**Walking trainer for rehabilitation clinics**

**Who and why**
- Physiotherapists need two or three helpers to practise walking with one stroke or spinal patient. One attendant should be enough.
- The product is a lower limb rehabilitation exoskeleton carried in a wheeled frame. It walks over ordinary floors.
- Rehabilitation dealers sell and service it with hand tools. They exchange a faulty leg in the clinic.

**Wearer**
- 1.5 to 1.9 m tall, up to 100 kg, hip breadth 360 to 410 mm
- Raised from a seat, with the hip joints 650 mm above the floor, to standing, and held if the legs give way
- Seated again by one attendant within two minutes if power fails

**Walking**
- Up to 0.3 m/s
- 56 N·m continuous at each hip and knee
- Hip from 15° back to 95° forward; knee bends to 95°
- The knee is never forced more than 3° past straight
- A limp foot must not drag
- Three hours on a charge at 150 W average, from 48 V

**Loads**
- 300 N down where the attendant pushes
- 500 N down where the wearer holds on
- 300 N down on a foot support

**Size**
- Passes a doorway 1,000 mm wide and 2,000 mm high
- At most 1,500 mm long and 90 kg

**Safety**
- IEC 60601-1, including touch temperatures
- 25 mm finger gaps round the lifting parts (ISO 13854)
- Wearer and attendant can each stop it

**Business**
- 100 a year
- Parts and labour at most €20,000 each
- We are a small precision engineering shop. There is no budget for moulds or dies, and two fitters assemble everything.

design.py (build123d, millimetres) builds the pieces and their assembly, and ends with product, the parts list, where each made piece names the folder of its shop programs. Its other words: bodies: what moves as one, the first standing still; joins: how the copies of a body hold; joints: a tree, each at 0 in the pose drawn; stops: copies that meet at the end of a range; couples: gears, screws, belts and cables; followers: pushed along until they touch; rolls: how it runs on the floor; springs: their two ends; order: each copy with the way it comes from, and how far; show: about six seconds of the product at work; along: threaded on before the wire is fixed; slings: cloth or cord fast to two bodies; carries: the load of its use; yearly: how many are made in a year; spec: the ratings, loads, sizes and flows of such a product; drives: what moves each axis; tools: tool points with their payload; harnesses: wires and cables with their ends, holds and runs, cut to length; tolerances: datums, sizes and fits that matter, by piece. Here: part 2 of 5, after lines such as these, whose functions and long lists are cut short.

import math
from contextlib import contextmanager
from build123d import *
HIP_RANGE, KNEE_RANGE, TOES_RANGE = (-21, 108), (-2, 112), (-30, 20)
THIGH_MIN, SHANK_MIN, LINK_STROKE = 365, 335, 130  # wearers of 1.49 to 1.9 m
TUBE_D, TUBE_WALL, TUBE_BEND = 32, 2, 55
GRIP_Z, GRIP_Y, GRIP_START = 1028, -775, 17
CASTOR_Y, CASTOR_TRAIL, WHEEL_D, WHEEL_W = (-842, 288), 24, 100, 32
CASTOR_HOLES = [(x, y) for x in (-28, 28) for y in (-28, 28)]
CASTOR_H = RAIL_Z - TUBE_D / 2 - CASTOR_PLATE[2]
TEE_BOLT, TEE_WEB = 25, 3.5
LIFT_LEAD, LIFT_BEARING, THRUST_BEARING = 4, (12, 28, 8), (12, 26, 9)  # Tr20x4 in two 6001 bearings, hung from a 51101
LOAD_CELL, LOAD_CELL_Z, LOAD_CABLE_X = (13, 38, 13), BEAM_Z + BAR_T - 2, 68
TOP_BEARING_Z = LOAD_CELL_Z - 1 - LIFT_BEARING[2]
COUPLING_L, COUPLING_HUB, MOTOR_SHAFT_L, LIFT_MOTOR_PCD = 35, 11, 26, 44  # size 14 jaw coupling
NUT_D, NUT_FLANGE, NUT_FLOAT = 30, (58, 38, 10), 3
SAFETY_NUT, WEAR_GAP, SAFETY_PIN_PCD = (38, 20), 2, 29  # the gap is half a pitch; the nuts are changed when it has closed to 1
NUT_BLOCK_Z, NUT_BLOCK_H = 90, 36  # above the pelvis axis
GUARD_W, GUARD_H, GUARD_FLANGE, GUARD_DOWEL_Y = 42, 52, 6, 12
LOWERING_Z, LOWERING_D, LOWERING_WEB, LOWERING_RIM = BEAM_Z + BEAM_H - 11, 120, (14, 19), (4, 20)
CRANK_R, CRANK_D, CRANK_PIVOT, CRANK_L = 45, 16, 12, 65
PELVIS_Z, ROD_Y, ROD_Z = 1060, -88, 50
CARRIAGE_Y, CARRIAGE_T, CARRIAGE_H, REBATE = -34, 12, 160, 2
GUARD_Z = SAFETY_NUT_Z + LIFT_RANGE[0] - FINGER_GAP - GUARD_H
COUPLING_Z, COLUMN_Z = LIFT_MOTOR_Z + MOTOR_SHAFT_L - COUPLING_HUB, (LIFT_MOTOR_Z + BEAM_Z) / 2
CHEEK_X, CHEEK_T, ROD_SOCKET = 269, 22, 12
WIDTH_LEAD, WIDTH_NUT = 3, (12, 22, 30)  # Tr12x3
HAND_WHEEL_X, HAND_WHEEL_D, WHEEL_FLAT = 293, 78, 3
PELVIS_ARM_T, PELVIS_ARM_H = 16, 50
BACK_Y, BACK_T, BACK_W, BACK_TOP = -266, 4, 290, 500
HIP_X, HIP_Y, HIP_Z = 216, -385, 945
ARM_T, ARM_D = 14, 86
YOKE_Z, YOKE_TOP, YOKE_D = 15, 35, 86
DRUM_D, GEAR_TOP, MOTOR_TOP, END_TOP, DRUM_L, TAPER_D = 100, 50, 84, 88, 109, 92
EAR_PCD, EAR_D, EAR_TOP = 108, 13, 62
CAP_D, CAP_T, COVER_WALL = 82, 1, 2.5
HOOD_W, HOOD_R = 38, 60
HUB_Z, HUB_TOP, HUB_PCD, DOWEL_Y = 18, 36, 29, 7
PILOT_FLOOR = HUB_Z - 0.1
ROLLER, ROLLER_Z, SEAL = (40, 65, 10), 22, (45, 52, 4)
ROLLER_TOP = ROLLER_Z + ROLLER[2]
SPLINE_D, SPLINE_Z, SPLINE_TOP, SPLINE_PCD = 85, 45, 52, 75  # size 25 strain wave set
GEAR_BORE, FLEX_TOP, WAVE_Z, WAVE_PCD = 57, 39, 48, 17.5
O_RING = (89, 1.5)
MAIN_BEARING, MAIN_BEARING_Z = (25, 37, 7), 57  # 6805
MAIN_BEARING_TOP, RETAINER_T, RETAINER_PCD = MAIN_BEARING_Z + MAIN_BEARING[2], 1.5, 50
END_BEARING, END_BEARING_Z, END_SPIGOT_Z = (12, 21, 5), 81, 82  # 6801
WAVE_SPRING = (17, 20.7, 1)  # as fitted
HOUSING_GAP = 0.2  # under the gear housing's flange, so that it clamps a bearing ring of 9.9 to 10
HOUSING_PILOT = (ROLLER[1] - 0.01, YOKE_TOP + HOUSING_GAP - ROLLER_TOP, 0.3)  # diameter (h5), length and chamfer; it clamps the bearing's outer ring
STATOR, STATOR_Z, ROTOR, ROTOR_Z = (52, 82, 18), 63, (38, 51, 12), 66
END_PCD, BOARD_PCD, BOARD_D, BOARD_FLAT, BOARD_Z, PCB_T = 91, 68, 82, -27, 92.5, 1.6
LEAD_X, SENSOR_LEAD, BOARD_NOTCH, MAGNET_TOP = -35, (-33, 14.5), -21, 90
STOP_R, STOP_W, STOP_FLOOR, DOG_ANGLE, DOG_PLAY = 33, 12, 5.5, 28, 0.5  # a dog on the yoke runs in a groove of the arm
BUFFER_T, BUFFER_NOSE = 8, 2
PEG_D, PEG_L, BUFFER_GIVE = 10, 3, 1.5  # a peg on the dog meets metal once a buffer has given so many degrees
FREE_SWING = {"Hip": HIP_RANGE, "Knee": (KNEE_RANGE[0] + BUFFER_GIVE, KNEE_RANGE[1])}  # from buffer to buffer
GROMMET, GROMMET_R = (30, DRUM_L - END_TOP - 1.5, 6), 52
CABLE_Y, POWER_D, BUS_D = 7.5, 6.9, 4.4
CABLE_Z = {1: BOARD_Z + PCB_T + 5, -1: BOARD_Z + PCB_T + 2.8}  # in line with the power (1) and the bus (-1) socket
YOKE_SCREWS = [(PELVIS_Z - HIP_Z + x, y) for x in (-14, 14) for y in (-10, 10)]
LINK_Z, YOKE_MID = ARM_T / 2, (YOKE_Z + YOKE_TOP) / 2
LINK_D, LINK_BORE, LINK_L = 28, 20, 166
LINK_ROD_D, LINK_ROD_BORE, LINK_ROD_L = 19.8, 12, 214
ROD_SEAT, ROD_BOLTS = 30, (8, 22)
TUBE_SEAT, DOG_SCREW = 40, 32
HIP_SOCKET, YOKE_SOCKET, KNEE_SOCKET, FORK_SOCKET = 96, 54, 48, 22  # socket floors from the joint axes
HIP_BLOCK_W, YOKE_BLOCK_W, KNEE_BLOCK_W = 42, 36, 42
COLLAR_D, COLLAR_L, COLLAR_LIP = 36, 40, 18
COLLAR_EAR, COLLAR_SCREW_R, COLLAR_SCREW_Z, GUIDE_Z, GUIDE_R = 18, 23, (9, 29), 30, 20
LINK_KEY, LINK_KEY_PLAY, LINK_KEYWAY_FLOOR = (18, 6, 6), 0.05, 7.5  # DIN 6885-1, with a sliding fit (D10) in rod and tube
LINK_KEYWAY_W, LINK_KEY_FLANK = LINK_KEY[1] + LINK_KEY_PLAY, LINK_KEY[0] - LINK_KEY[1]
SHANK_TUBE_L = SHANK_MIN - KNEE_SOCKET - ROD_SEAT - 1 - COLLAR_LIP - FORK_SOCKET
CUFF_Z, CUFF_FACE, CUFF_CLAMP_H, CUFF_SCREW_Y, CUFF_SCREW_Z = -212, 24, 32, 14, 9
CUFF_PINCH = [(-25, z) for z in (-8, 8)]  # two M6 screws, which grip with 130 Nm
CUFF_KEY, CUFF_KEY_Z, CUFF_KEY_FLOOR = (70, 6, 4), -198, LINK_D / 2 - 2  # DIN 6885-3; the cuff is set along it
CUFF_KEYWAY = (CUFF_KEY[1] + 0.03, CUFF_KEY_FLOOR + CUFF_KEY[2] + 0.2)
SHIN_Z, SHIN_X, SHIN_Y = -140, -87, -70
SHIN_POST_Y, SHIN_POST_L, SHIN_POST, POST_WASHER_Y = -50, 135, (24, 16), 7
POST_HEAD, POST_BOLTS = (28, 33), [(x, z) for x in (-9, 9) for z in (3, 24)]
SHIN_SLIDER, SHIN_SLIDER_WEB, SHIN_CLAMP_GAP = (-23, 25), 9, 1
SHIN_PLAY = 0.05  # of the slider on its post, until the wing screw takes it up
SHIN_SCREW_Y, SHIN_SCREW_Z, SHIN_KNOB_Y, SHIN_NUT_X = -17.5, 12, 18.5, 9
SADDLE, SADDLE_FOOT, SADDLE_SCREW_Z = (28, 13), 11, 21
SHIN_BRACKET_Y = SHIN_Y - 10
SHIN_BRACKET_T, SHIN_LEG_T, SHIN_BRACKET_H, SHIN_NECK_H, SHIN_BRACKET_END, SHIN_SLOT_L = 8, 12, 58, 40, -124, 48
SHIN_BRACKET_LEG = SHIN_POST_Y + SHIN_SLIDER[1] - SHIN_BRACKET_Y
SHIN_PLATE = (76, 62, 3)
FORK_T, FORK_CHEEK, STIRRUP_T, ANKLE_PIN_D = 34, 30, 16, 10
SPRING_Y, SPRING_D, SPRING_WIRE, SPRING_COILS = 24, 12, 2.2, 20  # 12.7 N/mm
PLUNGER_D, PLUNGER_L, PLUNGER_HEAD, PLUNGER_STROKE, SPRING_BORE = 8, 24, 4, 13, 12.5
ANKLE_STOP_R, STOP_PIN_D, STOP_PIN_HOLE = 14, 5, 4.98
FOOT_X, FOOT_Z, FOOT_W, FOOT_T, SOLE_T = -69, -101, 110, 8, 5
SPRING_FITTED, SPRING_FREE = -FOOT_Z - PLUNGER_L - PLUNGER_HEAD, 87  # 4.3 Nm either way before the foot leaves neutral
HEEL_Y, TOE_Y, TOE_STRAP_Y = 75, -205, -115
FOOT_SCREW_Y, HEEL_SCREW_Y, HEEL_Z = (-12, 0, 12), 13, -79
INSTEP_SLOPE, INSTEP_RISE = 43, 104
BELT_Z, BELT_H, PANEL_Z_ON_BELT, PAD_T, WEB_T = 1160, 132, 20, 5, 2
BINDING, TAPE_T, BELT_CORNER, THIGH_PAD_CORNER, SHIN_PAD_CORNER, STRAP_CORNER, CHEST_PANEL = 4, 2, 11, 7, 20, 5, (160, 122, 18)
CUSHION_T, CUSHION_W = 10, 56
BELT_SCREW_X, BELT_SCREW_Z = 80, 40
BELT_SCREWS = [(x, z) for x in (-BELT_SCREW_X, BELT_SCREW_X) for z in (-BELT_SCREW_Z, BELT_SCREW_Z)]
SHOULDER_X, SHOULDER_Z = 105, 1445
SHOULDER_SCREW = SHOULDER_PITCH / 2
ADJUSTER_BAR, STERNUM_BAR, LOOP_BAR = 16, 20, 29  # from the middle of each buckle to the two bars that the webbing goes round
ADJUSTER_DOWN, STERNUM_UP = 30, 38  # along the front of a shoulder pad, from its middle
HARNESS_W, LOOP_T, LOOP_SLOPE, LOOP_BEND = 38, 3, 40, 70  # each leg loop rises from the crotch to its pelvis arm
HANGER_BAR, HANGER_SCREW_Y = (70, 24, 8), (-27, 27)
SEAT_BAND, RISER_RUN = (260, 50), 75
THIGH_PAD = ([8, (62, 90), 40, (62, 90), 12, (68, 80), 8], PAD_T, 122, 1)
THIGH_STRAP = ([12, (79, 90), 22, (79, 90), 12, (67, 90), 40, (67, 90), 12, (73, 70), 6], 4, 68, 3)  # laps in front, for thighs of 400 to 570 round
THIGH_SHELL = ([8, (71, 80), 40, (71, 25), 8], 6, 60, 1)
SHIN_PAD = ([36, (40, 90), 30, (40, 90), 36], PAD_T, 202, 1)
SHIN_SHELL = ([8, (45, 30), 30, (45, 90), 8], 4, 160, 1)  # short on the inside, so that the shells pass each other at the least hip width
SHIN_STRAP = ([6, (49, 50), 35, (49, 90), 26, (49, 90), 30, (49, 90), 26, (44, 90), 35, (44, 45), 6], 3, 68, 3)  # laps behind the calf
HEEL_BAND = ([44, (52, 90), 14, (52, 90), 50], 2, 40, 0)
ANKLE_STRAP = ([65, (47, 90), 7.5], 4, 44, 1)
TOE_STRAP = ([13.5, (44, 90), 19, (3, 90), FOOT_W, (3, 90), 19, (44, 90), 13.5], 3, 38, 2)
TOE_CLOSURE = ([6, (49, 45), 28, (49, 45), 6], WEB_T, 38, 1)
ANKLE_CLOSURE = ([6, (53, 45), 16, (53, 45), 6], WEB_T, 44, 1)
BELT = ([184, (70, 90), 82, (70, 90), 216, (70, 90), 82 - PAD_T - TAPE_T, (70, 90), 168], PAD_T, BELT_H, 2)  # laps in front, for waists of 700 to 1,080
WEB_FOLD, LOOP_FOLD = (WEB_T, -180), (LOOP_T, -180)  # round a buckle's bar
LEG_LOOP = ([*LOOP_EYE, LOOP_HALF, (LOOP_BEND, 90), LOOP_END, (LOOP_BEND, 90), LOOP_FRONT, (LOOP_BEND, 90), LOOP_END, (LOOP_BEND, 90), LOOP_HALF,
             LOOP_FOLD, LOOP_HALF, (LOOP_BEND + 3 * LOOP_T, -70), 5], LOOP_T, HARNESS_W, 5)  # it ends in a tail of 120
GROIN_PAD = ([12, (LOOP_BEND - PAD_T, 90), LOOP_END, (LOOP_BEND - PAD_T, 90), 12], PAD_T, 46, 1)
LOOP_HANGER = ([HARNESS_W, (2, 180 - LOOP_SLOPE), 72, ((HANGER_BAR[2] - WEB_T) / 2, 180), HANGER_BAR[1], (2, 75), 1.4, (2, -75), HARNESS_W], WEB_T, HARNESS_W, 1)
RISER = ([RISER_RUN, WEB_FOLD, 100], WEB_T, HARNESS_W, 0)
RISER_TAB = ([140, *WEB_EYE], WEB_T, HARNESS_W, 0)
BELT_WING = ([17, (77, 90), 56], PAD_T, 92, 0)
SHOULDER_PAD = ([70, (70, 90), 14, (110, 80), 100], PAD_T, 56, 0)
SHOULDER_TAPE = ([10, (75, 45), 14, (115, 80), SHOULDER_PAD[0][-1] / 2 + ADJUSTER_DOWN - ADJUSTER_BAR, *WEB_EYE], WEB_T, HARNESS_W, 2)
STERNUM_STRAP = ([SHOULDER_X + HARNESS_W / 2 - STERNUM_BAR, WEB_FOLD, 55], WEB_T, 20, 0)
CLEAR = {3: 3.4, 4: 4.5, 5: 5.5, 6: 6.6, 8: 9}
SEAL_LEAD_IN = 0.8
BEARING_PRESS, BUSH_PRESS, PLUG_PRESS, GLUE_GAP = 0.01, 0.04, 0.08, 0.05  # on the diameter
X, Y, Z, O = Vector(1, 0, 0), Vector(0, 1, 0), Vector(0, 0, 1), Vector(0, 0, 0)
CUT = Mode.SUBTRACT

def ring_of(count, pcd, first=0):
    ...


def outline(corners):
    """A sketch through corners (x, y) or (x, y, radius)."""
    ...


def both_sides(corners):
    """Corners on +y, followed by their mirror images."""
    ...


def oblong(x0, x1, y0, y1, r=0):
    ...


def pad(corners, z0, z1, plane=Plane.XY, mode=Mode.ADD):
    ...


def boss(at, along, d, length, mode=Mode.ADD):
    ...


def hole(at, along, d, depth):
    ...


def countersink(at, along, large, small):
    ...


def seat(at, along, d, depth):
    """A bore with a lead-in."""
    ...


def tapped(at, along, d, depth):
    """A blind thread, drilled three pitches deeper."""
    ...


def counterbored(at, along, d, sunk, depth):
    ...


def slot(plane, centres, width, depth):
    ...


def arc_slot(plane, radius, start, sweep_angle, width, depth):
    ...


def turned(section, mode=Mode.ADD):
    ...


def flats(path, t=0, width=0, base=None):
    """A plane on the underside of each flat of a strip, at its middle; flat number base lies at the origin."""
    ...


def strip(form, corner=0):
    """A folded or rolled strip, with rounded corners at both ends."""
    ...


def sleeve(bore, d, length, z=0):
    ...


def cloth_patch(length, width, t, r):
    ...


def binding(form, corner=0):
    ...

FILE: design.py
def cushion(screw):
    """Self-adhesive padding that stands 6 proud of the two screw heads in its holes"""
    with BuildPart() as part:
        with BuildSketch():
            RectangleRounded(CUSHION_W, 2 * screw + 32, 12)
            with Locations((0, -screw), (0, screw)):
                Circle(15.5 / 2, mode=CUT)
        extrude(amount=CUSHION_T)
    return part.part


def make_lumbar_cushion():
    return cushion(BELT_SCREW_Z)


def make_shoulder_cushion():
    return cushion(SHOULDER_SCREW)


def make_back_pad():
    return cloth_patch(300, 140, 12, 25)


def make_belt():
    with BuildPart() as part:
        strip(BELT, BELT_CORNER)
        for x, z in BELT_SCREWS:
            hole((x, z, 0), Z, CLEAR[5], PAD_T)
    return part.part


def make_belt_wing():
    return pierced_strip(BELT_WING, BELT_CORNER)


def make_chest_panel():
    length, width, r = CHEST_PANEL
    return cloth_patch(length, width, PAD_T, r)


def make_chest_panel_binding():
    length, width, r = CHEST_PANEL
    with BuildPart() as part:
        with BuildSketch():
            RectangleRounded(length + 2 * BINDING, width + 2 * BINDING, r + BINDING)
            RectangleRounded(length, width, r, mode=CUT)
        extrude(amount=PAD_T)
    return part.part


def make_belt_binding():
    return binding(BELT, BELT_CORNER)


def make_belt_wing_binding():
    return binding(BELT_WING, BELT_CORNER)


def make_shoulder_pad_binding():
    return binding(SHOULDER_PAD, BELT_CORNER)


def make_shoulder_pad():
    with BuildPart() as part:
        strip(SHOULDER_PAD, BELT_CORNER)
        for x in (-SHOULDER_SCREW, SHOULDER_SCREW):
            hole((x, 0, 0), Z, CLEAR[5], PAD_T)
    return part.part


BELT_FRONT = BACK_Y - flats(*BELT)[0].origin.Z
CHEST = Plane(Plane((0, BACK_Y, SHOULDER_Z), x_dir=Z, z_dir=-Y).location * flats(*SHOULDER_PAD)[-1].location)
CHEST_SLOPE, WEB_BEND = 10, 40
WING_FRONT = BELT_FRONT - TAPE_T - PAD_T
WEB_RUN = (CHEST.origin.Y - WING_FRONT - WEB_BEND * (1 - math.cos(math.radians(CHEST_SLOPE)))) / math.sin(math.radians(CHEST_SLOPE)) - ADJUSTER_DOWN - ADJUSTER_BAR
SHOULDER_WEB = ([110, (WEB_BEND, CHEST_SLOPE), WEB_RUN, WEB_FOLD, 100], WEB_T, HARNESS_W, 1)


def make_shoulder_web():
    return pierced_strip(SHOULDER_WEB, 2)


def make_shoulder_tape():
    """Sewn over the shoulder pad; the ladder lock hangs in its eye."""
    return pierced_strip(SHOULDER_TAPE, 2)


def make_sternum_strap():
    return pierced_strip(STERNUM_STRAP, 2)


def make_leg_loop():
    """Webbing round the root of one thigh: through the crotch, up the groin and behind the buttock. Its buckle is in front"""
    return pierced_strip(LEG_LOOP, 2)


def make_groin_pad():
    return pierced_strip(GROIN_PAD, 10)


def make_loop_hanger():
    """Sewn to the leg loop; its other end goes round the hanger bar and is bar-tacked to an eye"""
    return pierced_strip(LOOP_HANGER, 2)


def make_hanger_bar():
    """The webbing passes behind it, between its screws"""
    length, height, t = HANGER_BAR
    with BuildPart() as part:
        pad(oblong(-length / 2, length / 2, -height / 2, height / 2, 6), 0, t)
        pad(oblong(-HARNESS_W / 2 - 0.5, HARNESS_W / 2 + 0.5, -height, height), 0, WEB_T, mode=CUT)
        for x in HANGER_SCREW_Y:
            counterbored((x, 0, t), -Z, 6, t / 2, t)
    return part.part


def make_seat_band():
    return cloth_patch(*SEAT_BAND, WEB_T, 12)  # ties the two leg loops behind


def make_riser():
    return pierced_strip(RISER, 2)


def make_riser_tab():
    return pierced_strip(RISER_TAB, 2)


# ================================================================ Drive drum (z outward along the axis, x toward the upper link)
def yoke_ring():
    """Seats for seal and crossed roller bearing, the housing's screws, and the stop dog with its peg"""
    seat((0, 0, YOKE_Z), Z, SEAL[1], YOKE_TOP)
    seat((0, 0, YOKE_TOP), -Z, ROLLER[1], YOKE_TOP - ROLLER_Z)
    for x, y in ring_of(8, SPLINE_PCD, 22.5):
        counterbored((x, y, YOKE_Z), Z, 4, ROLLER_Z - YOKE_Z, YOKE_TOP)
    half = STOP_W / 2 - DOG_PLAY
    dog = Plane.XZ * outline(oblong(STOP_R - half, STOP_R + half, STOP_FLOOR + DOG_PLAY, YOKE_Z))
    revolve(dog.rotate(Axis.Z, -DOG_ANGLE / 2), Axis.Z, DOG_ANGLE)
    boss((STOP_R, 0, STOP_FLOOR + DOG_PLAY), -Z, PEG_D, PEG_L)


def make_hip_yoke():
    rebate, top = PELVIS_Z - HIP_Z - PELVIS_ARM_H / 2, PELVIS_Z - HIP_Z + PELVIS_ARM_H / 2
    with BuildPart() as part:
        with BuildSketch(Plane.XY.offset(YOKE_Z)) as plan:
            Circle(YOKE_D / 2)
            add(outline(both_sides([(0, 21), (top, 21, 6)])))
            fillet(plan.vertices().filter_by(lambda v: 30 < v.X < 42), 12)
        extrude(amount=YOKE_TOP - YOKE_Z)
        pad(oblong(rebate, top, -21, 21), YOKE_Z, YOKE_Z + REBATE, mode=CUT)
        yoke_ring()
        for x, y in YOKE_SCREWS:
            counterbored((x, y, YOKE_TOP), -Z, 6, 7, YOKE_TOP)
    return part.part


def make_knee_yoke():
    half, top = YOKE_BLOCK_W / 2, YOKE_SOCKET + ROD_SEAT
    with BuildPart() as part:
        with BuildSketch(Plane.XY.offset(YOKE_Z)) as plan:
            Circle(YOKE_D / 2)
            add(outline(both_sides([(0, half), (top, half, 3)])))
            fillet(plan.vertices().filter_by(lambda v: 30 < v.X < 42), 12)
        extrude(amount=YOKE_TOP - YOKE_Z)
        pad(both_sides([(YOKE_SOCKET - 2, half), (top, half, 3)]), YOKE_MID - 14, YOKE_MID + 14)
        yoke_ring()
        seat((top, 0, YOKE_MID), -X, LINK_BORE, ROD_SEAT)
        for x in ROD_BOLTS:
            counterbored((YOKE_SOCKET + x, half, YOKE_MID), -Y, 5, 4, half)
            hole((YOKE_SOCKET + x, -half, YOKE_MID), Y, 5, half)
    return part.part


def buffer_faces(joint_range, hand):
    """Where the dog's flanks stand on the arm at the ends of the swing; hand is 1 if flexion takes the dog toward +y."""
    low, high = sorted(hand * a for a in joint_range)
    return low - DOG_ANGLE / 2, high + DOG_ANGLE / 2


def arm_disc(joint_range, hand):
    """The spigot that the seal runs on, the hub's pilot, screws and dowel, and the groove that ends the joint's swing, with the peg's slot in its floor"""
    turned([(0, ARM_T), (SEAL[0], ARM_T), (SEAL[0], ROLLER_Z, SEAL_LEAD_IN), (0, ROLLER_Z)])
    seat((0, 0, ROLLER_Z), -Z, ROLLER[0], ROLLER_Z - PILOT_FLOOR)  # the hub stays off the floor, so its screws clamp the inner ring
    for x, y in ring_of(6, HUB_PCD):
        counterbored((x, y, 0), Z, 5, 7, HUB_Z)
    hole((0, DOWEL_Y, 0), Z, 4, HUB_Z)
    (low, high), nose = buffer_faces(joint_range, hand), math.degrees(BUFFER_NOSE / STOP_R)
    arc_slot(Plane.XY.offset(STOP_FLOOR), STOP_R, low - nose, high - low + 2 * nose, STOP_W, ARM_T - STOP_FLOOR)
    inset = DOG_ANGLE / 2 - BUFFER_GIVE + math.degrees(DOG_PLAY / STOP_R)
    arc_slot(Plane.XY.offset(STOP_FLOOR - PEG_L), STOP_R, low + inset, high - low - 2 * inset, PEG_D + 2 * DOG_PLAY, PEG_L)


def make_stop_buffer():
    """NBR of 90 Shore A. It fills a round end of the arm's groove, which takes the dog's blow"""
    r = STOP_W / 2 - 2 * GLUE_GAP
    with BuildPart() as part:
        with BuildSketch():
            Circle(r)
            split(bisect_by=Plane.YZ)
            add(outline(oblong(-BUFFER_NOSE, 0, -r, r)))
        extrude(amount=BUFFER_T)
    return part.part


def make_hip_arm():
    half, end = HIP_BLOCK_W / 2, -HIP_SOCKET - TUBE_SEAT
    with BuildPart() as part:
        with BuildSketch() as plan:
            Circle(ARM_D / 2)
            add(outline(both_sides([(0, half), (-HIP_SOCKET, half)])))
            fillet(plan.vertices().filter_by(lambda v: -39 < v.X < -30), 14)
        extrude(amount=ARM_T)
        pad(both_sides([(12 - HIP_SOCKET, half), (end, half, 4)]), LINK_Z - 17, LINK_Z + 17)
        arm_disc(FREE_SWING["Hip"], 1)
        for s in (1, -1):
            hole((-HIP_SOCKET - DOG_SCREW, s * half, LINK_Z), -s * Y, 5, 10)
        seat((end, 0, LINK_Z), X, LINK_D + 0.1, TUBE_SEAT)
    return part.part


def make_hip_arm_mirrored():
    return mirror(make_hip_arm(), Plane.XZ)


def make_knee_arm():
    """The shin post is bolted to its +y face, the front. The peg's slot ends the knee's overextension."""
    half, end = KNEE_BLOCK_W / 2, -KNEE_SOCKET - ROD_SEAT
    with BuildPart() as part:
        with BuildSketch() as plan:
            Circle(ARM_D / 2)
            add(outline(both_sides([(0, half), (end, half)])))
            fillet(plan.vertices().filter_by(lambda v: -39 < v.X < -30), 10)
        extrude(amount=ARM_T)
        pad(both_sides([(end + POST_HEAD[1], half), (end, half)]), LINK_Z - POST_HEAD[0] / 2, LINK_Z + POST_HEAD[0] / 2)
        arm_disc(FREE_SWING["Knee"], -1)
        seat((end, 0, LINK_Z), X, LINK_BORE, ROD_SEAT)
        for x in ROD_BOLTS:
            hole((-KNEE_SOCKET - x, -half, LINK_Z), Y, CLEAR[5], KNEE_BLOCK_W)
        for z, x in POST_BOLTS:
            tapped((-KNEE_SOCKET - x, half, LINK_Z + z), -Y, 5, 10)
    return part.part


def make_knee_arm_mirrored():
    return mirror(make_knee_arm(), Plane.XZ)


OUTPUT_HUB = [(4, HUB_Z), (ROLLER[0], HUB_Z, 0.5), (ROLLER[0], ROLLER_TOP), (47, ROLLER_TOP, 0.3), (47, HUB_TOP, 0.5),
              (20, HUB_TOP), (20, FLEX_TOP - 0.5, 0.5), (4, FLEX_TOP - 0.5)]


def make_output_hub():
    """Six screws from the arm and six from the flexspline"""
    with BuildPart() as part:
        turned(OUTPUT_HUB)
        for x, y in ring_of(12, HUB_PCD):
            hole((x, y, HUB_Z), Z, 5, HUB_TOP - HUB_Z)
        hole((0, DOWEL_Y, HUB_Z), Z, 4, 9)
        hole((0, DOWEL_Y, HUB_Z), Z, 3.8, 11)
    return part.part


def eared_drum(z0, z1):
    with BuildSketch(Plane.XY.offset(z0), mode=Mode.PRIVATE) as plan:
        Circle(DRUM_D / 2)
        with PolarLocations(EAR_PCD / 2, 4, 45):
            Circle(EAR_D / 2)
        fillet(plan.vertices().filter_by(lambda v: abs(math.hypot(v.X, v.Y) - DRUM_D / 2) < 0.01 and abs(v.Y) > 1), 4.5)
    extrude(plan.sketch, z1 - z0, dir=Z)


def make_gear_housing(stock=0):
    """stock is what milling leaves on the pilot, for the lathe."""
    d, length, edge = HOUSING_PILOT
    with BuildPart() as part:
        eared_drum(YOKE_TOP + HOUSING_GAP, GEAR_TOP)
        boss((0, 0, ROLLER_TOP), Z, d + stock, length)
        if not stock:
            chamfer(part.edges().group_by(Axis.Z)[0], edge)
        hole(O, Z, GEAR_BORE, GEAR_TOP)
        hole((0, 0, YOKE_TOP + 2.5), Z, 66, GEAR_TOP)
        seat((0, 0, GEAR_TOP), -Z, SPLINE_D, GEAR_TOP - SPLINE_Z)
        for x, y in ring_of(16, SPLINE_PCD):
            hole((x, y, YOKE_TOP), Z, 4, SPLINE_Z - YOKE_TOP)
        for x, y in ring_of(4, EAR_PCD, 45):
            hole((x, y, YOKE_TOP), Z, 4, GEAR_TOP - YOKE_TOP)
    return part.part


def make_motor_housing():
    web = MAIN_BEARING_Z
    with BuildPart() as part:
        eared_drum(GEAR_TOP, EAR_TOP)
        boss((0, 0, EAR_TOP), Z, DRUM_D, MOTOR_TOP - EAR_TOP)
        seat((0, 0, GEAR_TOP), Z, SPLINE_D, web - GEAR_TOP)  # pilots on the circular spline
        groove = sum(O_RING)
        turned([(groove - 2.2, GEAR_TOP), (groove + 2.2, GEAR_TOP), (groove + 2.2, GEAR_TOP + 1.2), (groove - 2.2, GEAR_TOP + 1.2)], CUT)
        seat((0, 0, MOTOR_TOP), -Z, STATOR[1], MOTOR_TOP - STATOR_Z)
        hole((0, 0, web + 4), Z, STATOR[1] - 4, 5)
        boss((0, 0, web), Z, 44, MAIN_BEARING[2] + 1.2)
        seat((0, 0, web), Z, MAIN_BEARING[1] - BEARING_PRESS, MAIN_BEARING[2])
        hole((0, 0, web), Z, 34, 10)
        for x, y in ring_of(3, RETAINER_PCD):
            hole((x, y, web), Z, 3, 4)
        for x, y in ring_of(4, EAR_PCD, 45):
            hole((x, y, GEAR_TOP), Z, CLEAR[4], EAR_TOP - GEAR_TOP)
        for x, y in ring_of(4, END_PCD, 45):
            tapped((x, y, MOTOR_TOP), -Z, 3, 8)
    return part.part


def make_bearing_retainer():
    """Shuts the main bearing's outer ring into its seat"""
    with BuildPart() as part:
        sleeve(34, RETAINER_PCD + 9, RETAINER_T)
        for x, y in ring_of(3, RETAINER_PCD):
            hole((x, y, 0), Z, CLEAR[3], RETAINER_T)
    return part.part


ROTOR_TOP = ROTOR_Z + ROTOR[2]
MAIN_JOURNAL, END_JOURNAL = MAIN_BEARING[0] + BEARING_PRESS, END_BEARING[0] + BEARING_PRESS
ROTOR_SHAFT = [(5, WAVE_Z + 0.5), (10, WAVE_Z + 0.5, 0.5), (10, SPLINE_TOP), (MAIN_JOURNAL, SPLINE_TOP, 0.5), (MAIN_JOURNAL, MAIN_BEARING_TOP), (28, MAIN_BEARING_TOP),
               (28, ROTOR_Z), (ROTOR[0] - GLUE_GAP, ROTOR_Z, 0.5), (ROTOR[0] - GLUE_GAP, ROTOR_TOP), (41, ROTOR_TOP), (41, ROTOR_TOP + 1.5, 0.3), (14.5, ROTOR_TOP + 1.5),
               (14.5, END_BEARING_Z), (END_JOURNAL, END_BEARING_Z), (END_JOURNAL, MAGNET_TOP, 0.5), (5, MAGNET_TOP)]


def make_rotor_shaft():
    """Hollow and non-magnetic, for the output encoder's rod and magnet"""
    with BuildPart() as part:
        turned(ROTOR_SHAFT)
        for x, y in ring_of(4, WAVE_PCD):
            tapped((x, y, SPLINE_TOP), Z, 3, 7.5)
    return part.part


OUTPUT_MAGNET, ROTOR_RING = (4, 2), (12.05, 20, 1.5)  # the ring has eight poles, so it has no field on the axis
ENCODER_ROD_L, ENCODER_ROD_D = MAGNET_TOP - OUTPUT_MAGNET[1] - PILOT_FLOOR, 3.95


def make_encoder_rod():
    """Brings the joint's angle out to the drive board; it stands on the floor of the arm's pilot"""
    with BuildPart() as part:
        boss(O, Z, ENCODER_ROD_D, ENCODER_ROD_L)
    return part.part


def hood_plan(r):
    """The two cable hoods, along x and y."""
    corners = both_sides([(0, HOOD_W / 2), (HOOD_R, HOOD_W / 2, r)])
    return [corners, [(c[1], c[0], *c[2:]) for c in corners]]


def make_end_plate():
    with BuildPart() as part:
        with BuildSketch(Plane.XY.offset(MOTOR_TOP)) as plan:
            Circle(DRUM_D / 2)
            for corners in hood_plan(4):
                add(outline(corners))
            fillet(plan.vertices().filter_by(lambda v: abs(math.hypot(v.X, v.Y) - DRUM_D / 2) < 0.01), 3.5)
        extrude(amount=END_TOP - MOTOR_TOP)
        boss((0, 0, END_SPIGOT_Z), Z, STATOR[1] - 0.05, MOTOR_TOP - END_SPIGOT_Z)
        boss((0, 0, END_BEARING_Z), Z, 28, END_SPIGOT_Z - END_BEARING_Z)
        seat((0, 0, END_BEARING_Z), Z, END_BEARING[1], END_BEARING[2] + WAVE_SPRING[2])  # H7: the ring floats against a wave spring
        hole((0, 0, END_BEARING_Z), Z, WAVE_SPRING[0], 10)
        slot(Plane((LEAD_X, 0, END_BEARING_Z), x_dir=Y, z_dir=Z), 10, 8, 10)  # for the motor leads
        hole((*SENSOR_LEAD, END_BEARING_Z), Z, 6.5, 10)  # for the winding's thermistor
        for x, y in ring_of(4, BOARD_PCD, 45):
            boss((x, y, END_TOP), Z, 7, BOARD_Z - END_TOP)
            hole((x, y, END_BEARING_Z), Z, 3, 20)
        for x, y in ring_of(4, END_PCD, 45):
            hole((x, y, MOTOR_TOP), Z, CLEAR[3], 10)
            countersink((x, y, END_TOP), -Z, 2.24 * 3, 3)
    return part.part


def make_drive_board():
    with BuildPart() as part:
        with BuildSketch():
            Circle(BOARD_D / 2)
            split(bisect_by=Plane.YZ.offset(BOARD_FLAT))
            add(outline(oblong(-BOARD_D / 2, BOARD_NOTCH, -7, 7, 1.5)), mode=CUT)
            with Locations((BOARD_NOTCH + 4.6, 0)):
                Circle(3 / 2, mode=CUT)  # peg of the Micro-Fit header
            with PolarLocations(BOARD_PCD / 2, 4, 45):
                Circle(3.2 / 2, mode=CUT)
        extrude(amount=PCB_T)
    return part.part


COVER_ROOF, COVER_SCREW_SEAT = DRUM_L - 3, 100


def make_drive_cover():
    room = 2 * COVER_WALL
    with BuildPart() as part:
        turned([(0, END_TOP), (DRUM_D, END_TOP), (DRUM_D, END_TOP + 4), (TAPER_D, DRUM_L, 1), (0, DRUM_L)])
        for way in (X, Y):
            pad([(-HOOD_W / 2, END_TOP), (HOOD_W / 2, END_TOP), (HOOD_W / 2, DRUM_L, 4), (-HOOD_W / 2, DRUM_L, 4)], 30, HOOD_R - 2, Plane(O, x_dir=Z.cross(way), z_dir=way))
        turned([(0, END_TOP), (DRUM_D - room, END_TOP), (DRUM_D - room, END_TOP + 4), (TAPER_D - 3, COVER_ROOF), (0, COVER_ROOF)], CUT)
        for way in (X, Y):
            for start, roof in ((0, COVER_ROOF), (CAP_D / 2 + 2, END_TOP + GROMMET[1])):
                pad(oblong(-GROMMET[0] / 2, GROMMET[0] / 2, END_TOP, roof), start, HOOD_R, Plane(O, x_dir=Z.cross(way), z_dir=way), CUT)
        hole((0, 0, DRUM_L - CAP_T), Z, CAP_D + 0.6, CAP_T)
        for x, y in ring_of(2, BOARD_PCD, 135):
            boss((x, y, BOARD_Z + PCB_T), Z, 7.4, COVER_ROOF - BOARD_Z - PCB_T)
            boss((x, y, COVER_SCREW_SEAT - 2), Z, 9.5, COVER_ROOF - COVER_SCREW_SEAT + 2)
            counterbored((x, y, DRUM_L), -Z, 3, DRUM_L - COVER_SCREW_SEAT, 20)
    return part.part


def make_drive_cap():
    with BuildPart() as part:
        boss(O, Z, CAP_D, CAP_T)
        for x, y in ring_of(2, BOARD_PCD, 135):
            hole((x, y, 0), Z, 3, CAP_T)  # a key reaches the cover's screws
    return part.part


def grommet(cables):
    w, h, t = GROMMET
    with BuildPart() as part:
        pad(oblong(-w / 2, w / 2, 0, h, 0.5), 0, t)
        for lane, d in cables:
            y = CABLE_Z[lane] - END_TOP
            hole((lane * CABLE_Y, y, 0), Z, round(0.9 * d, 1), t)
            pad(oblong(lane * CABLE_Y, lane * w, y - 0.2, y + 0.2), 0, t, mode=CUT)  # the cable goes in sideways, with its plug on
    return part.part


def make_grommet():
    return grommet([(1, POWER_D), (-1, BUS_D)])


def make_blank_grommet():
    return grommet([])


# ================================================================ Links and cuffs
def guide_z(length):
    """Where the link key and the collar's locating screw stand on a tube of that length."""
    return length + COLLAR_LIP - GUIDE_Z


def link_tube(length):
    """The locating screw's hole goes right through, so that the keys can face outward on either leg."""
    with BuildPart() as part:
        sleeve(LINK_BORE, LINK_D, length)
        hole((-LINK_D / 2, 0, DOG_SCREW), X, 5.1, LINK_D)
        hole((-LINK_D / 2, 0, guide_z(length)), X, CLEAR[5], LINK_D)
        slot(Plane((0, 0, guide_z(length)), x_dir=Z, z_dir=Y), LINK_KEY_FLANK, LINK_KEYWAY_W, LINK_D)  # the link key's window, under the collar
    return part.part


def make_link_tube():
    length, width, _ = CUFF_KEY
    with BuildPart() as part:
        add(link_tube(LINK_L))
        slot(Plane((0, CUFF_KEY_FLOOR, -CUFF_KEY_Z - HIP_SOCKET), x_dir=Z, z_dir=Y), length - width, width, LINK_D)
    return part.part


def make_shank_tube():
    return link_tube(SHANK_TUBE_L)


GUIDE_SLOT_Z = ROD_SEAT + 1 + GUIDE_Z + LINK_STROKE / 2


def make_link_rod():
    """The link key runs in a keyway, which leaves the tube closed: that keeps it from turning and ends its travel."""
    with BuildPart() as part:
        sleeve(LINK_ROD_BORE, LINK_ROD_D, LINK_ROD_L)
        for z in ROD_BOLTS:
            hole((0, -LINK_D / 2, z), Y, 5.1, LINK_D)
        slot(Plane((LINK_KEYWAY_FLOOR, 0, GUIDE_SLOT_Z), x_dir=Z, z_dir=X), LINK_STROKE + LINK_KEY_FLANK, LINK_KEYWAY_W, LINK_D)
    return part.part

def make_link_collar():
    """Slit clamp: one screw draws it onto the tube, the other onto the rod. Its mouth is at z = 0."""
    ear = COLLAR_EAR / 2
    with BuildPart() as part:
        with BuildSketch() as plan:
            Circle(COLLAR_D / 2)
            add(outline(both_sides([(0, ear), (-COLLAR_SCREW_R - 7, ear, 2)])))
            fillet(plan.vertices().filter_by(lambda v: -17 < v.X < -14), 5.5)
            add(outline(both_sides([(12, 13), (GUIDE_R, 6, 3)])))
        extrude(amount=COLLAR_L)
        seat(O, Z, LINK_ROD_D + 0.05, COLLAR_L)
        seat((0, 0, COLLAR_L), -Z, LINK_D, COLLAR_L - COLLAR_LIP)
        for z in COLLAR_SCREW_Z:
            hole((-COLLAR_SCREW_R, 0, z), Y, CLEAR[5], ear)
            hole((-COLLAR_SCREW_R, 0, z), -Y, 5, ear)
        hole((0, 0, GUIDE_Z), X, 5, GUIDE_R)
        pad(oblong(-COLLAR_D, 0, -1, 1), 0, COLLAR_L, mode=CUT)
        pad(oblong(-COLLAR_D, 0, -COLLAR_D, COLLAR_D), COLLAR_LIP - 1, COLLAR_LIP + 1, mode=CUT)  # lets each half close by itself
    return part.part


def make_link_collar_mirrored():
    return mirror(make_link_collar(), Plane.XZ)


def make_cuff_clamp():
    """Slit at -x (the front), keyed at -y; the shell is screwed to its +y face, a cable clip to its +x face."""
    ear, f, half, tip, (width, depth) = COLLAR_EAR / 2, CUFF_FACE, CUFF_CLAMP_H / 2, CUFF_PINCH[0][0] - 7, CUFF_KEYWAY
    with BuildPart() as part:
        pad([(f, -10, 3), (f, f, 3), (tip, f, 3), (tip, -ear, 2), (-16, -ear, 5.5), (-11, -21, 8), (12, -21, 8)], -half, half)
        for s in (1, -1):
            seat((0, 0, s * half), -s * Z, LINK_D, CUFF_CLAMP_H)
            hole((0, 0, s * CUFF_SCREW_Z), Y, 5, f)
        for x, z in SHELL_HOLES:
            tapped((x, f, z), -Y, 5, 12)
        hole(O, X, 4, f)
        for x, z in CUFF_PINCH:
            hole((x, 0, z), -Y, CLEAR[6], ear)
            hole((x, 0, z), Y, 6, f)
        pad(oblong(-width / 2, width / 2, -depth, 0), -half, half, mode=CUT)
        pad(oblong(tip, 0, -1, 1), -half, half, mode=CUT)
    return part.part


def pierced_strip(form, corner, spots=(), d=0):
    with BuildPart() as part:
        strip(form, corner)
        for x, y in spots:
            hole((x, y, 0), Z, d, form[1])
    return part.part


CUFF_HOLES, SHIN_HOLES = [(0, -CUFF_SCREW_Z), (0, CUFF_SCREW_Z)], [(-SHIN_NUT_X, 0), (SHIN_NUT_X, 0)]
SHELL_HOLES = [(y, z) for y in (-CUFF_SCREW_Y, CUFF_SCREW_Y) for _, z in CUFF_HOLES]
SADDLE_HOLES = [(x, z) for x, _ in SHIN_HOLES for z in (-SADDLE_SCREW_Z, SADDLE_SCREW_Z)]


def make_thigh_shell():
    """Four screws clamp it metal to metal; the two between them hold only the strap."""
    return pierced_strip(THIGH_SHELL, 7, SHELL_HOLES + CUFF_HOLES, CLEAR[5])


def make_thigh_strap():
    with BuildPart() as part:
        strip(THIGH_STRAP, STRAP_CORNER)
        for spots, d in ((CUFF_HOLES, CLEAR[5]), (SHELL_HOLES, 10)):
            for x, y in spots:
                hole((x, y, 0), Z, d, THIGH_STRAP[1])
    return part.part


def make_thigh_pad():
    """Open at the rear and the inside, where the cuff closes up on a thinner leg."""
    with BuildPart() as part:
        strip(THIGH_PAD, THIGH_PAD_CORNER)
        slot(Plane(O, x_dir=Y, z_dir=Z), 2 * CUFF_SCREW_Z, 15.5, PAD_T)  # round the washers
    return part.part


def make_thigh_strap_binding():
    return binding(THIGH_STRAP, STRAP_CORNER)


def make_thigh_pad_binding():
    return binding(THIGH_PAD, THIGH_PAD_CORNER)


def make_shin_strap_binding():
    return binding(SHIN_STRAP, STRAP_CORNER)


def make_shin_pad_binding():
    return binding(SHIN_PAD, SHIN_PAD_CORNER)


def make_shin_shell():
    """Its screws lie flush, under the pad."""
    t = SHIN_SHELL[1]
    with BuildPart() as part:
        add(pierced_strip(SHIN_SHELL, 12, SADDLE_HOLES, CLEAR[4]))
        for x, y in SADDLE_HOLES:
            countersink((x, y, t), -Z, 2.24 * 4, 4)
    return part.part


def make_shin_saddle():
    """Stands on the shell with two feet that pass through the strap; the bracket's screws end in it"""
    (width, t), half = SADDLE, SADDLE_SCREW_Z + SADDLE_FOOT / 2
    with BuildPart() as part:
        pad(oblong(-width / 2, width / 2, -half, half, 2), 0, t)
        pad(oblong(-width, width, SADDLE_FOOT - half, half - SADDLE_FOOT), t - SHIN_STRAP[1] - 0.2, t, mode=CUT)
        for spots, d in ((SHIN_HOLES, 5), (SADDLE_HOLES, 4)):
            for x, y in spots:
                hole((x, y, 0), Z, d, t)
    return part.part


def make_shin_strap():
    with BuildPart() as part:
        strip(SHIN_STRAP, STRAP_CORNER)
        with BuildSketch():
            with Locations((0, -SADDLE_SCREW_Z), (0, SADDLE_SCREW_Z)):
                RectangleRounded(SADDLE[0] + 1, SADDLE_FOOT + 1, 2.5)
        extrude(amount=2 * SHIN_STRAP[1], mode=CUT)
    return part.part


def make_shin_pad():
    return pierced_strip(SHIN_PAD, SHIN_PAD_CORNER)


def make_shin_post():
    """A flat stem in one piece with the head that is bolted to the knee arm. Its x runs to the rear, its z up from the floor of the rod's socket."""
    (depth, width), back, side = SHIN_POST, -SHIN_POST_Y - KNEE_BLOCK_W / 2, Plane.XZ
    top, neck = POST_HEAD[1] - ROD_SEAT, -ROD_SEAT - 9
    with BuildPart() as part:
        pad([(back, top), (-depth / 2, top, 1), (-depth / 2, -SHIN_POST_L), (depth / 2, -SHIN_POST_L), (depth / 2, -ROD_SEAT, 8.5), (back, -ROD_SEAT)], -POST_HEAD[0] / 2, POST_HEAD[0] / 2, side)
        for s in (1, -1):
            pad(oblong(-depth, depth, s * width / 2, s * width), -SHIN_POST_L, neck, mode=CUT)
        for y, z in POST_BOLTS:
            hole((back, y, -z), -X, CLEAR[5], back + depth / 2)
        for z in ROD_BOLTS:
            tapped((back, 0, -z), -X, 5, 15)
        tapped((POST_WASHER_Y, 0, -SHIN_POST_L), Z, 5, 11)  # an end washer keeps the slider on
    return part.part


def make_shin_slider():
    """A channel round the post, shut by the bracket: two screws fix its front flange, and the wing screw draws the rear one up over a gap."""
    (front, rear), x, y = SHIN_SLIDER, SHIN_POST[0] / 2 + SHIN_PLAY, SHIN_POST[1] / 2
    with BuildPart() as part:
        pad(oblong(front, rear, -SHIN_NECK_H / 2, SHIN_NECK_H / 2, 2), -y, y + SHIN_SLIDER_WEB, Plane.XZ)
        for room in (oblong(-x, x, -y - SHIN_PLAY, y), oblong(0, rear, y - SHIN_CLAMP_GAP, y)):
            pad(room, -SHIN_NECK_H / 2, SHIN_NECK_H / 2, mode=CUT)
        hole((SHIN_KNOB_Y, y, 0), -Y, 6, 2 * y + SHIN_SLIDER_WEB)
        for s in (1, -1):
            hole((SHIN_SCREW_Y, y, s * SHIN_SCREW_Z), -Y, 5, 2 * y + SHIN_SLIDER_WEB)
    return part.part


SHIN_NECK = [(-52, SHIN_BRACKET_H / 2 + 3), (-22, SHIN_NECK_H / 2, 12), (40, SHIN_NECK_H / 2), (40, SHIN_BRACKET_H), (-52, SHIN_BRACKET_H)]  # cut from both edges


def make_shin_bracket():
    """Its origin lies ahead of the link, in its rear face. The slot lets the shin shell move sideways."""
    t, inside, half, post = SHIN_BRACKET_T, SHIN_POST[1] / 2, SHIN_BRACKET_H / 2, SHIN_POST_Y - SHIN_BRACKET_Y
    outside = inside + SHIN_LEG_T
    with BuildPart() as part:
        pad([(SHIN_BRACKET_END, -t, 2), (outside, -t, 14), (outside, SHIN_BRACKET_LEG, 1), (inside, SHIN_BRACKET_LEG), (inside, 0, 6.5), (SHIN_BRACKET_END, 0, 2)], -half, half)
        slot(Plane((SHIN_X, 0, 0), x_dir=X, z_dir=-Y), SHIN_SLOT_L, CLEAR[5], t)
        for s in (1, -1):
            pad([(x, s * z, *r) for x, z, *r in SHIN_NECK], -SHIN_BRACKET_LEG, t, Plane.XZ, CUT)
            hole((inside, post + SHIN_SCREW_Y, s * SHIN_SCREW_Z), X, CLEAR[5], SHIN_LEG_T)
        hole((inside, post + SHIN_KNOB_Y, 0), X, CLEAR[6], SHIN_LEG_T)
    return part.part


def make_shin_plate():
    """Slides on the front of the shin bracket, under the thumb screw."""
    length, height, t = SHIN_PLATE
    with BuildPart() as part:
        with BuildSketch():
            RectangleRounded(length, height, 7)
            with Locations(*SHIN_HOLES):
                Circle(CLEAR[5] / 2, mode=CUT)
            with Locations((-10, -22), (-10, 22)):
                SlotOverall(34, 4, mode=CUT)
            with Locations((-25, 0)), GridLocations(7, 12, 3, 2):
                Circle(3.2 / 2, mode=CUT)
        extrude(amount=t)
    return part.part


# ================================================================ Ankle and foot (x to the rear, z up from the pivot)
FORK_PINS = [(0, -ANKLE_STOP_R), (-SPRING_Y, STOP_PIN_D / 2), (SPRING_Y, STOP_PIN_D / 2)]  # the stop, and an anvil over each plunger


def make_ankle_fork():
    top, side = FORK_SOCKET + TUBE_SEAT, Plane(O, x_dir=X, z_dir=-Y)
    edge = [(10, -22, 9), (SPRING_Y + 7, -3, 6), (SPRING_Y + 7, 12, 8), (HIP_BLOCK_W / 2, 28, 12), (HIP_BLOCK_W / 2, top, 2)]
    with BuildPart() as part:
        pad(edge + [(-x, z, r) for x, z, r in reversed(edge)], -FORK_T / 2, FORK_T / 2, side)
        for y0, y1 in ((-FORK_T / 2, -FORK_CHEEK / 2), (-STIRRUP_T / 2 - 0.2, STIRRUP_T / 2 + 0.2), (FORK_CHEEK / 2, FORK_T / 2)):
            pad(oblong(-40, 40, y0, y1), -23, 16, mode=CUT)
        seat((0, 0, top), -Z, LINK_D + 0.1, TUBE_SEAT)
        for s in (1, -1):
            seat((0, s * FORK_CHEEK / 2, 0), -s * Y, ANKLE_PIN_D, FORK_CHEEK)
            hole((0, 0, FORK_SOCKET + DOG_SCREW), s * X, 5, HIP_BLOCK_W / 2)
        for x, z in FORK_PINS:
            hole((x, -FORK_CHEEK / 2, z), Y, STOP_PIN_HOLE, FORK_CHEEK)
    return part.part


def make_stirrup():
    """Its y runs up. A spring and a plunger go into each bore from below, and the foot plate shuts them in; the arc slot ends the ankle's swing."""
    edge = [(SPRING_Y + 9, FOOT_Z, 0), (SPRING_Y + 9, -PLUNGER_STROKE, 3), (14, -PLUNGER_STROKE, 3.5), (14, 13, 13)]
    with BuildPart() as part:
        pad(edge + [(-x, y, r) for x, y, r in reversed(edge)], -STIRRUP_T / 2, STIRRUP_T / 2)
        pad(oblong(-10, 10, -66, -30, 9), -STIRRUP_T / 2, STIRRUP_T / 2, mode=CUT)
        seat((0, 0, STIRRUP_T / 2), -Z, ANKLE_PIN_D + 2, STIRRUP_T)
        arc_slot(Plane.XY.offset(-STIRRUP_T / 2), ANKLE_STOP_R, 270 + TOES_RANGE[0], TOES_RANGE[1] - TOES_RANGE[0], STOP_PIN_D + 0.3, STIRRUP_T)
        for s in (1, -1):
            seat((s * SPRING_Y, FOOT_Z, 0), Y, SPRING_BORE, -FOOT_Z - PLUNGER_L)
            hole((s * SPRING_Y, 0, 0), -Y, PLUNGER_D, PLUNGER_L)
            hole((s * HEEL_SCREW_Y, HEEL_Z, -STIRRUP_T / 2), Z, 5, STIRRUP_T)
        for y in FOOT_SCREW_Y:
            tapped((y, FOOT_Z, 0), Y, 5, 14)
    return part.part


PLUNGER_STEM = PLUNGER_D - 0.1
PLUNGER = [(0, -PLUNGER_L - PLUNGER_HEAD), (SPRING_BORE - 0.2, -PLUNGER_L - PLUNGER_HEAD, 0.5), (SPRING_BORE - 0.2, -PLUNGER_L), (PLUNGER_STEM, -PLUNGER_L), (PLUNGER_STEM, 0, 0.5), (0, 0)]


def make_ankle_plunger():
    """Its head stops it at neutral, so the two springs never work against each other"""
    return round_part(PLUNGER)


CLIP_GROOVE_Z = FORK_CHEEK + 0.1
ANKLE_PIN = [(0, -3), (16, -3, 1), (16, 0), (ANKLE_PIN_D - 0.05, 0), (ANKLE_PIN_D - 0.05, FORK_CHEEK + 3, 0.5), (0, FORK_CHEEK + 3)]
CLIP_GROOVE = (8, CLIP_GROOVE_Z, CLIP_GROOVE_Z + 1.05)  # DIN 6799 size 8


def make_ankle_pin():
    d, z0, z1 = CLIP_GROOVE
    with BuildPart() as part:
        turned(ANKLE_PIN)
        turned([(d, z0), (12, z0), (12, z1), (d, z1)], CUT)
    return part.part


def make_ankle_spring():
    with BuildPart() as part:
        sleeve(SPRING_D - 2 * SPRING_WIRE, SPRING_D, SPRING_FITTED)
    return part.part


SOLE_ENDS = (TOE_STRAP_Y - TOE_STRAP[2] / 2 - 2, TOE_STRAP_Y + TOE_STRAP[2] / 2 + 2)  # the toe strap passes between them
FOOT_WINDOWS = [oblong(-184, -142, -32, 22, 20), oblong(-88, -22, -36, 2, 18), oblong(-8, 50, -32, 12, 20)]


def heel_outline(front):
    """The rear of the foot, with the tab under the stirrup on +y; its middle line is y = 0."""
    half = FOOT_W / 2
    return [(front, half, 2), (-70, half, 40), (-40, 9 - FOOT_X, 12), (40, 9 - FOOT_X, 12), (HEEL_Y, 28, 36), (HEEL_Y, -half, 48), (front, -half, 2)]


def toe_outline(back):
    half = FOOT_W / 2
    return [(back, -half, 2), (TOE_Y, -half, 42), (TOE_Y, half, 58), (back, half, 2)]


def make_foot_plate():
    front, back = SOLE_ENDS
    with BuildPart() as part:
        pad(heel_outline(back)[1:-1] + toe_outline(front)[1:-1], -FOOT_T / 2, FOOT_T / 2)
        for window in FOOT_WINDOWS:
            pad(window, -FOOT_T / 2, FOOT_T / 2, mode=CUT)
        for y in FOOT_SCREW_Y:
            hole((y, -FOOT_X, -FOOT_T / 2), Z, CLEAR[5], FOOT_T)
    return part.part


def make_heel_sole():
    with BuildPart() as part:
        pad(heel_outline(SOLE_ENDS[1]), -SOLE_T / 2, SOLE_T / 2)
        for y in FOOT_SCREW_Y:
            hole((y, -FOOT_X, -SOLE_T / 2), Z, 11, SOLE_T)
    return part.part


def make_toe_sole():
    with BuildPart() as part:
        pad(toe_outline(SOLE_ENDS[0]), -SOLE_T / 2, SOLE_T / 2)
    return part.part


def make_heel_band():
    with BuildPart() as part:
        strip(HEEL_BAND, 8)
        for x in (-HEEL_SCREW_Y, HEEL_SCREW_Y):
            hole((x, 0, 0), Z, CLEAR[5], HEEL_BAND[1])
        hole((-HEEL_SCREW_Y, 0, FOOT_W), Z, 6.4, 20)  # clinch nut for the ankle strap
    return part.part


def make_ankle_strap():
    """One of the two tongues that meet over the instep."""
    with BuildPart() as part:
        strip(ANKLE_STRAP, 6)
        hole((-FOOT_W, 0, INSTEP_RISE), X, CLEAR[5], FOOT_W)
    return part.part


def make_ankle_closure():
    return pierced_strip(ANKLE_CLOSURE, 5)


def make_toe_closure():
    return pierced_strip(TOE_CLOSURE, 5)


def make_toe_strap():
    return pierced_strip(TOE_STRAP, 0)


# ================================================================ Bought parts
def screw(standard, d, length):
    head = {"ISO4762": lambda k: [(d, 0), (k, 0), (k, d, 0.1 * d), (0, d)], "ISO7380": lambda k: [(d, 0), (k, 0), (k, 0.08 * d), (0.88 * k, 0.24 * d), (0.78 * d, 0.55 * d), (0, 0.55 * d)],
            "ISO10642": lambda k: [(d, -0.62 * d), (2.24 * d, 0), (0, 0)], "ISO4026": lambda k: [(d, 0), (0, 0)]}[standard]
    across = {3: (5.5, 5.7), 4: (7, 7.6), 5: (8.5, 9.5), 6: (10, 10.5), 8: (13, 14)}[d][standard == "ISO7380"]
    key = {3: (2.5, 2), 4: (3, 2.5), 5: (4, 3), 6: (5, 4), 8: (6, 5)}[d][standard != "ISO4762"] if standard != "ISO4026" else d / 2
    with BuildPart() as part:
        turned([(0, -length), (d, -length, 0.1 * d)] + head(across))
        with BuildSketch(Plane.XY.offset(head(across)[-1][1])):
            RegularPolygon(key / 2, 6, major_radius=False)
        extrude(amount=-0.4 * d, mode=CUT)
    return part.part


def nut(d, across, height, collar=0):
    with BuildPart() as part:
        with BuildSketch():
            RegularPolygon(across / 2, 6, major_radius=False)
        extrude(amount=height)
        boss(O, Z, across - 0.5, height + collar)
        hole(O, Z, d, height + collar)
    return part.part


def make_dome_nut():
    with BuildPart() as part:
        add(nut(5, 8, 4, 2.25))
        with Locations((0, 0, 6.25)):
            Sphere(3.74)
        hole(O, Z, 5, 6)
    return part.part


def ring(bore, d, length):
    with BuildPart() as part:
        sleeve(bore, d, length)
    return part.part


def round_part(section):
    with BuildPart() as part:
        turned(section)
    return part.part


def pin(d, length):
    return round_part([(0, 0), (d, 0, d / 10), (d, length, d / 10), (0, length)])


def race(size, share, play=0):
    bore, d, width = size
    land, groove = bore + share * (d - bore) + play, 0.12 * (d - bore)
    return [(land, 0), (land, 0.4 * width), (land - groove, 0.4 * width), (land - groove, 0.6 * width), (land, 0.6 * width), (land, width)]


def inner_ring(size, share=0.32):
    return round_part([(size[0], size[2]), (size[0], 0)] + race(size, share))


def outer_ring(size, share=0.32):
    return round_part([(size[1], size[2]), (size[1], 0)] + race(size, share, 0.08))


PLUG_D = TUBE_D - 2 * TUBE_WALL + PLUG_PRESS


def make_castor_top():
    with BuildPart() as part:
        pad(oblong(-36, 36, -36, 36, 6), -3, 0)
        boss((0, 0, -3), -Z, 54, 7)
        boss((0, 0, -3), -Z, 14, 13)
        for x, y in CASTOR_HOLES:
            hole((x, y, 0), -Z, CLEAR[6], 3)
    return part.part


AXLE_Z = WHEEL_D / 2 - CASTOR_H


def make_castor_fork(pedal=False):
    inside = WHEEL_W / 2 + 3.2
    with BuildPart() as part:
        pad([(-33, -10.1, 3), (48, -10.1, 3), (50, -34, 10), (CASTOR_TRAIL + 11, AXLE_Z - 13, 10), (CASTOR_TRAIL - 11, AXLE_Z - 13, 10), (-33, -30, 10)], -inside - 3, inside + 3, Plane.YZ)
        pad(oblong(-inside, inside, -40, 60), -120, -17, mode=CUT)
        hole((0, 0, -10), -Z, 14.1, 8)
        boss((-inside, CASTOR_TRAIL, AXLE_Z), X, 12, 2 * inside)
        for s in (1, -1):
            with BuildSketch(Plane((s * (inside + 3), CASTOR_TRAIL, AXLE_Z), z_dir=s * X)):
                RegularPolygon(13 / 2, 6, major_radius=False)  # head and nut of the M8 axle bolt
            extrude(amount=5.5)
        if pedal:
            pad([(46, -13), (66, -20), (92, -14), (92, -18), (66, -24), (46, -17)], -16, 16, Plane.YZ)
    return part.part


def make_castor_wheel():
    half = WHEEL_W / 2
    side = [(12.1, half + 3), (26, half + 3), (30, 8), (66, 8), (72, half), (WHEEL_D, half)]
    with BuildPart() as part:
        turned(side + [(d, -z) for d, z in reversed(side)])
        fillet(part.edges().filter_by(GeomType.CIRCLE).sort_by(SortBy.RADIUS)[-2:], 10)
    return part.part


def make_tee_clamp():
    with BuildPart() as part:
        boss((-32, 0, 0), X, TUBE_D + 5.2, 64)
        boss(O, Z, TUBE_D + 5, 52)
        pad([(-32, 0), (32, 0), (32, 32, 5), (17, 44), (-17, 44), (-32, 32, 5)], -TEE_WEB, 0, Plane.XZ)
        split(bisect_by=Plane((0, 0.5, 0), z_dir=Y))
        hole((-32, 0, 0), X, TUBE_D, 64)
        hole((0, 0, GRIP_START - 0.5), Z, TUBE_D, 52)
        for x in (-TEE_BOLT, TEE_BOLT):
            hole((x, 0, TEE_BOLT), Y, CLEAR[5], TEE_WEB)
    return part.part


def make_lift_motor():
    with BuildPart() as part:
        turned([(0, -165), (48, -165, 3), (48, -146), (56, -146, 1), (56, -61), (54, -61), (54, -58), (56, -58), (56, 0, 1), (26, 0), (26, 3), (12.1, 3), (12.1, -15), (0, -15)])
        for x, y in ring_of(4, LIFT_MOTOR_PCD, 45):
            hole((x, y, 0), -Z, 5, 12)
    return part.part


LIFT_SCREW_Z, THRUST_Z = COUPLING_Z + COUPLING_L - COUPLING_HUB, LOAD_CELL_Z + LOAD_CELL[2]
LIFT_SHOULDERS = (GUARD_Z + GUARD_H + 2 - LIFT_SCREW_Z, TOP_BEARING_Z - 0.3 - LIFT_SCREW_Z)  # both clear their bearings, so the load cell carries all
LOCK_NUT_Z = THRUST_Z + THRUST_BEARING[2]


def make_lift_screw():
    wheel, (lower, upper) = LOWERING_Z - LIFT_SCREW_Z, LIFT_SHOULDERS
    with BuildPart() as part:
        turned([(0, 0), (12, 0, 0.5), (12, lower), (20, lower, 2), (20, upper, 2), (12, upper), (12, wheel, 1), (7.95, wheel), (7.95, wheel + 19, 0.5), (0, wheel + 19)])
        pad(oblong(WHEEL_FLAT, 5, -5, 5), wheel, wheel + 19, mode=CUT)
    return part.part


def make_lift_nut():
    length, width, t = NUT_FLANGE
    with BuildPart() as part:
        pad(oblong(-length / 2, length / 2, -width / 2, width / 2, 6), -t, 0)
        boss(O, Z, NUT_D, NUT_BLOCK_H)
        hole((0, 0, -t), Z, 20.1, t + NUT_BLOCK_H)
        for x, y in ring_of(2, SAFETY_PIN_PCD):
            hole((x, y, -t), Z, 4, t - 1)
    return part.part


def make_safety_nut():
    """Runs unloaded under the lift nut, which leads it by two pins and drops onto it if its own thread wears through."""
    d, length = SAFETY_NUT
    with BuildPart() as part:
        sleeve(20.1, d, length)
        for x, y in ring_of(2, SAFETY_PIN_PCD):
            boss((x, y, length), Z, 4, WEAR_GAP + 6)
    return part.part


def make_load_cell():
    bore, d, height = LOAD_CELL
    return round_part([(bore, 0.5), (d - 8, 0.5), (d - 8, 0), (d, 0), (d, height - 1, 0.5), (THRUST_BEARING[1], height - 1), (THRUST_BEARING[1], height), (bore, height)])


def make_thrust_washer(upper):
    bore, d, height = THRUST_BEARING
    track = [(d, 4.5), (d - 4, 4.5), (d - 4, 6), (bore + 4, 6), (bore + 4, 4.5)]
    return round_part(track + ([(bore, 4.5), (bore, height), (d, height)] if upper else [(bore + 1, 4.5), (bore + 1, 0), (d, 0)]))


def make_crank_base():
    with BuildPart() as part:
        boss(O, Z, CRANK_D, CRANK_PIVOT + 4)
        pad(oblong(-CRANK_D, 4.5, -3.1, 3.1), CRANK_PIVOT - 4.5, 2 * CRANK_PIVOT, mode=CUT)
        boss((0, -4, CRANK_PIVOT), Y, 4, 8)
        hole(O, Z, 5, 6.5)
    return part.part


def make_crank_grip():
    """Its origin is the pivot."""
    with BuildPart() as part:
        turned([(0, 9), (CRANK_D - 4, 9), (CRANK_D, CRANK_L, 3), (0, CRANK_L)])
        pad(oblong(-4.5, 4.5, -3, 3), 0, 9)
        boss((0, -3, 0), Y, 9, 6)
        hole((0, -3, 0), Y, 4.05, 6)
    return part.part


def make_width_screw():
    shoulder, end = CHEEK_X - 1.1, HAND_WHEEL_X + 18
    with BuildPart() as part:
        turned([(0, -CHEEK_X - 18), (7.95, -CHEEK_X - 18, 0.5), (7.95, -shoulder), (WIDTH_NUT[0], -shoulder), (WIDTH_NUT[0], shoulder), (7.95, shoulder), (7.95, end, 0.5), (0, end)])
        pad(oblong(WHEEL_FLAT, 5, -5, 5), HAND_WHEEL_X, end, mode=CUT)
    return part.part


def make_circular_spline():
    with BuildPart() as part:
        sleeve(63.8, SPLINE_D, SPLINE_TOP - SPLINE_Z, SPLINE_Z)
        for x, y in ring_of(8, SPLINE_PCD):
            hole((x, y, SPLINE_Z), Z, CLEAR[4], 10)
    return part.part


def make_flexspline():
    with BuildPart() as part:
        turned([(20, HUB_TOP), (40, HUB_TOP), (40, FLEX_TOP - 0.6), (63.6, FLEX_TOP - 0.6), (63.6, SPLINE_TOP), (62.4, SPLINE_TOP), (62.4, FLEX_TOP), (20, FLEX_TOP)])
        for x, y in ring_of(6, HUB_PCD, 30):
            hole((x, y, HUB_TOP), Z, CLEAR[5], 5)
    return part.part
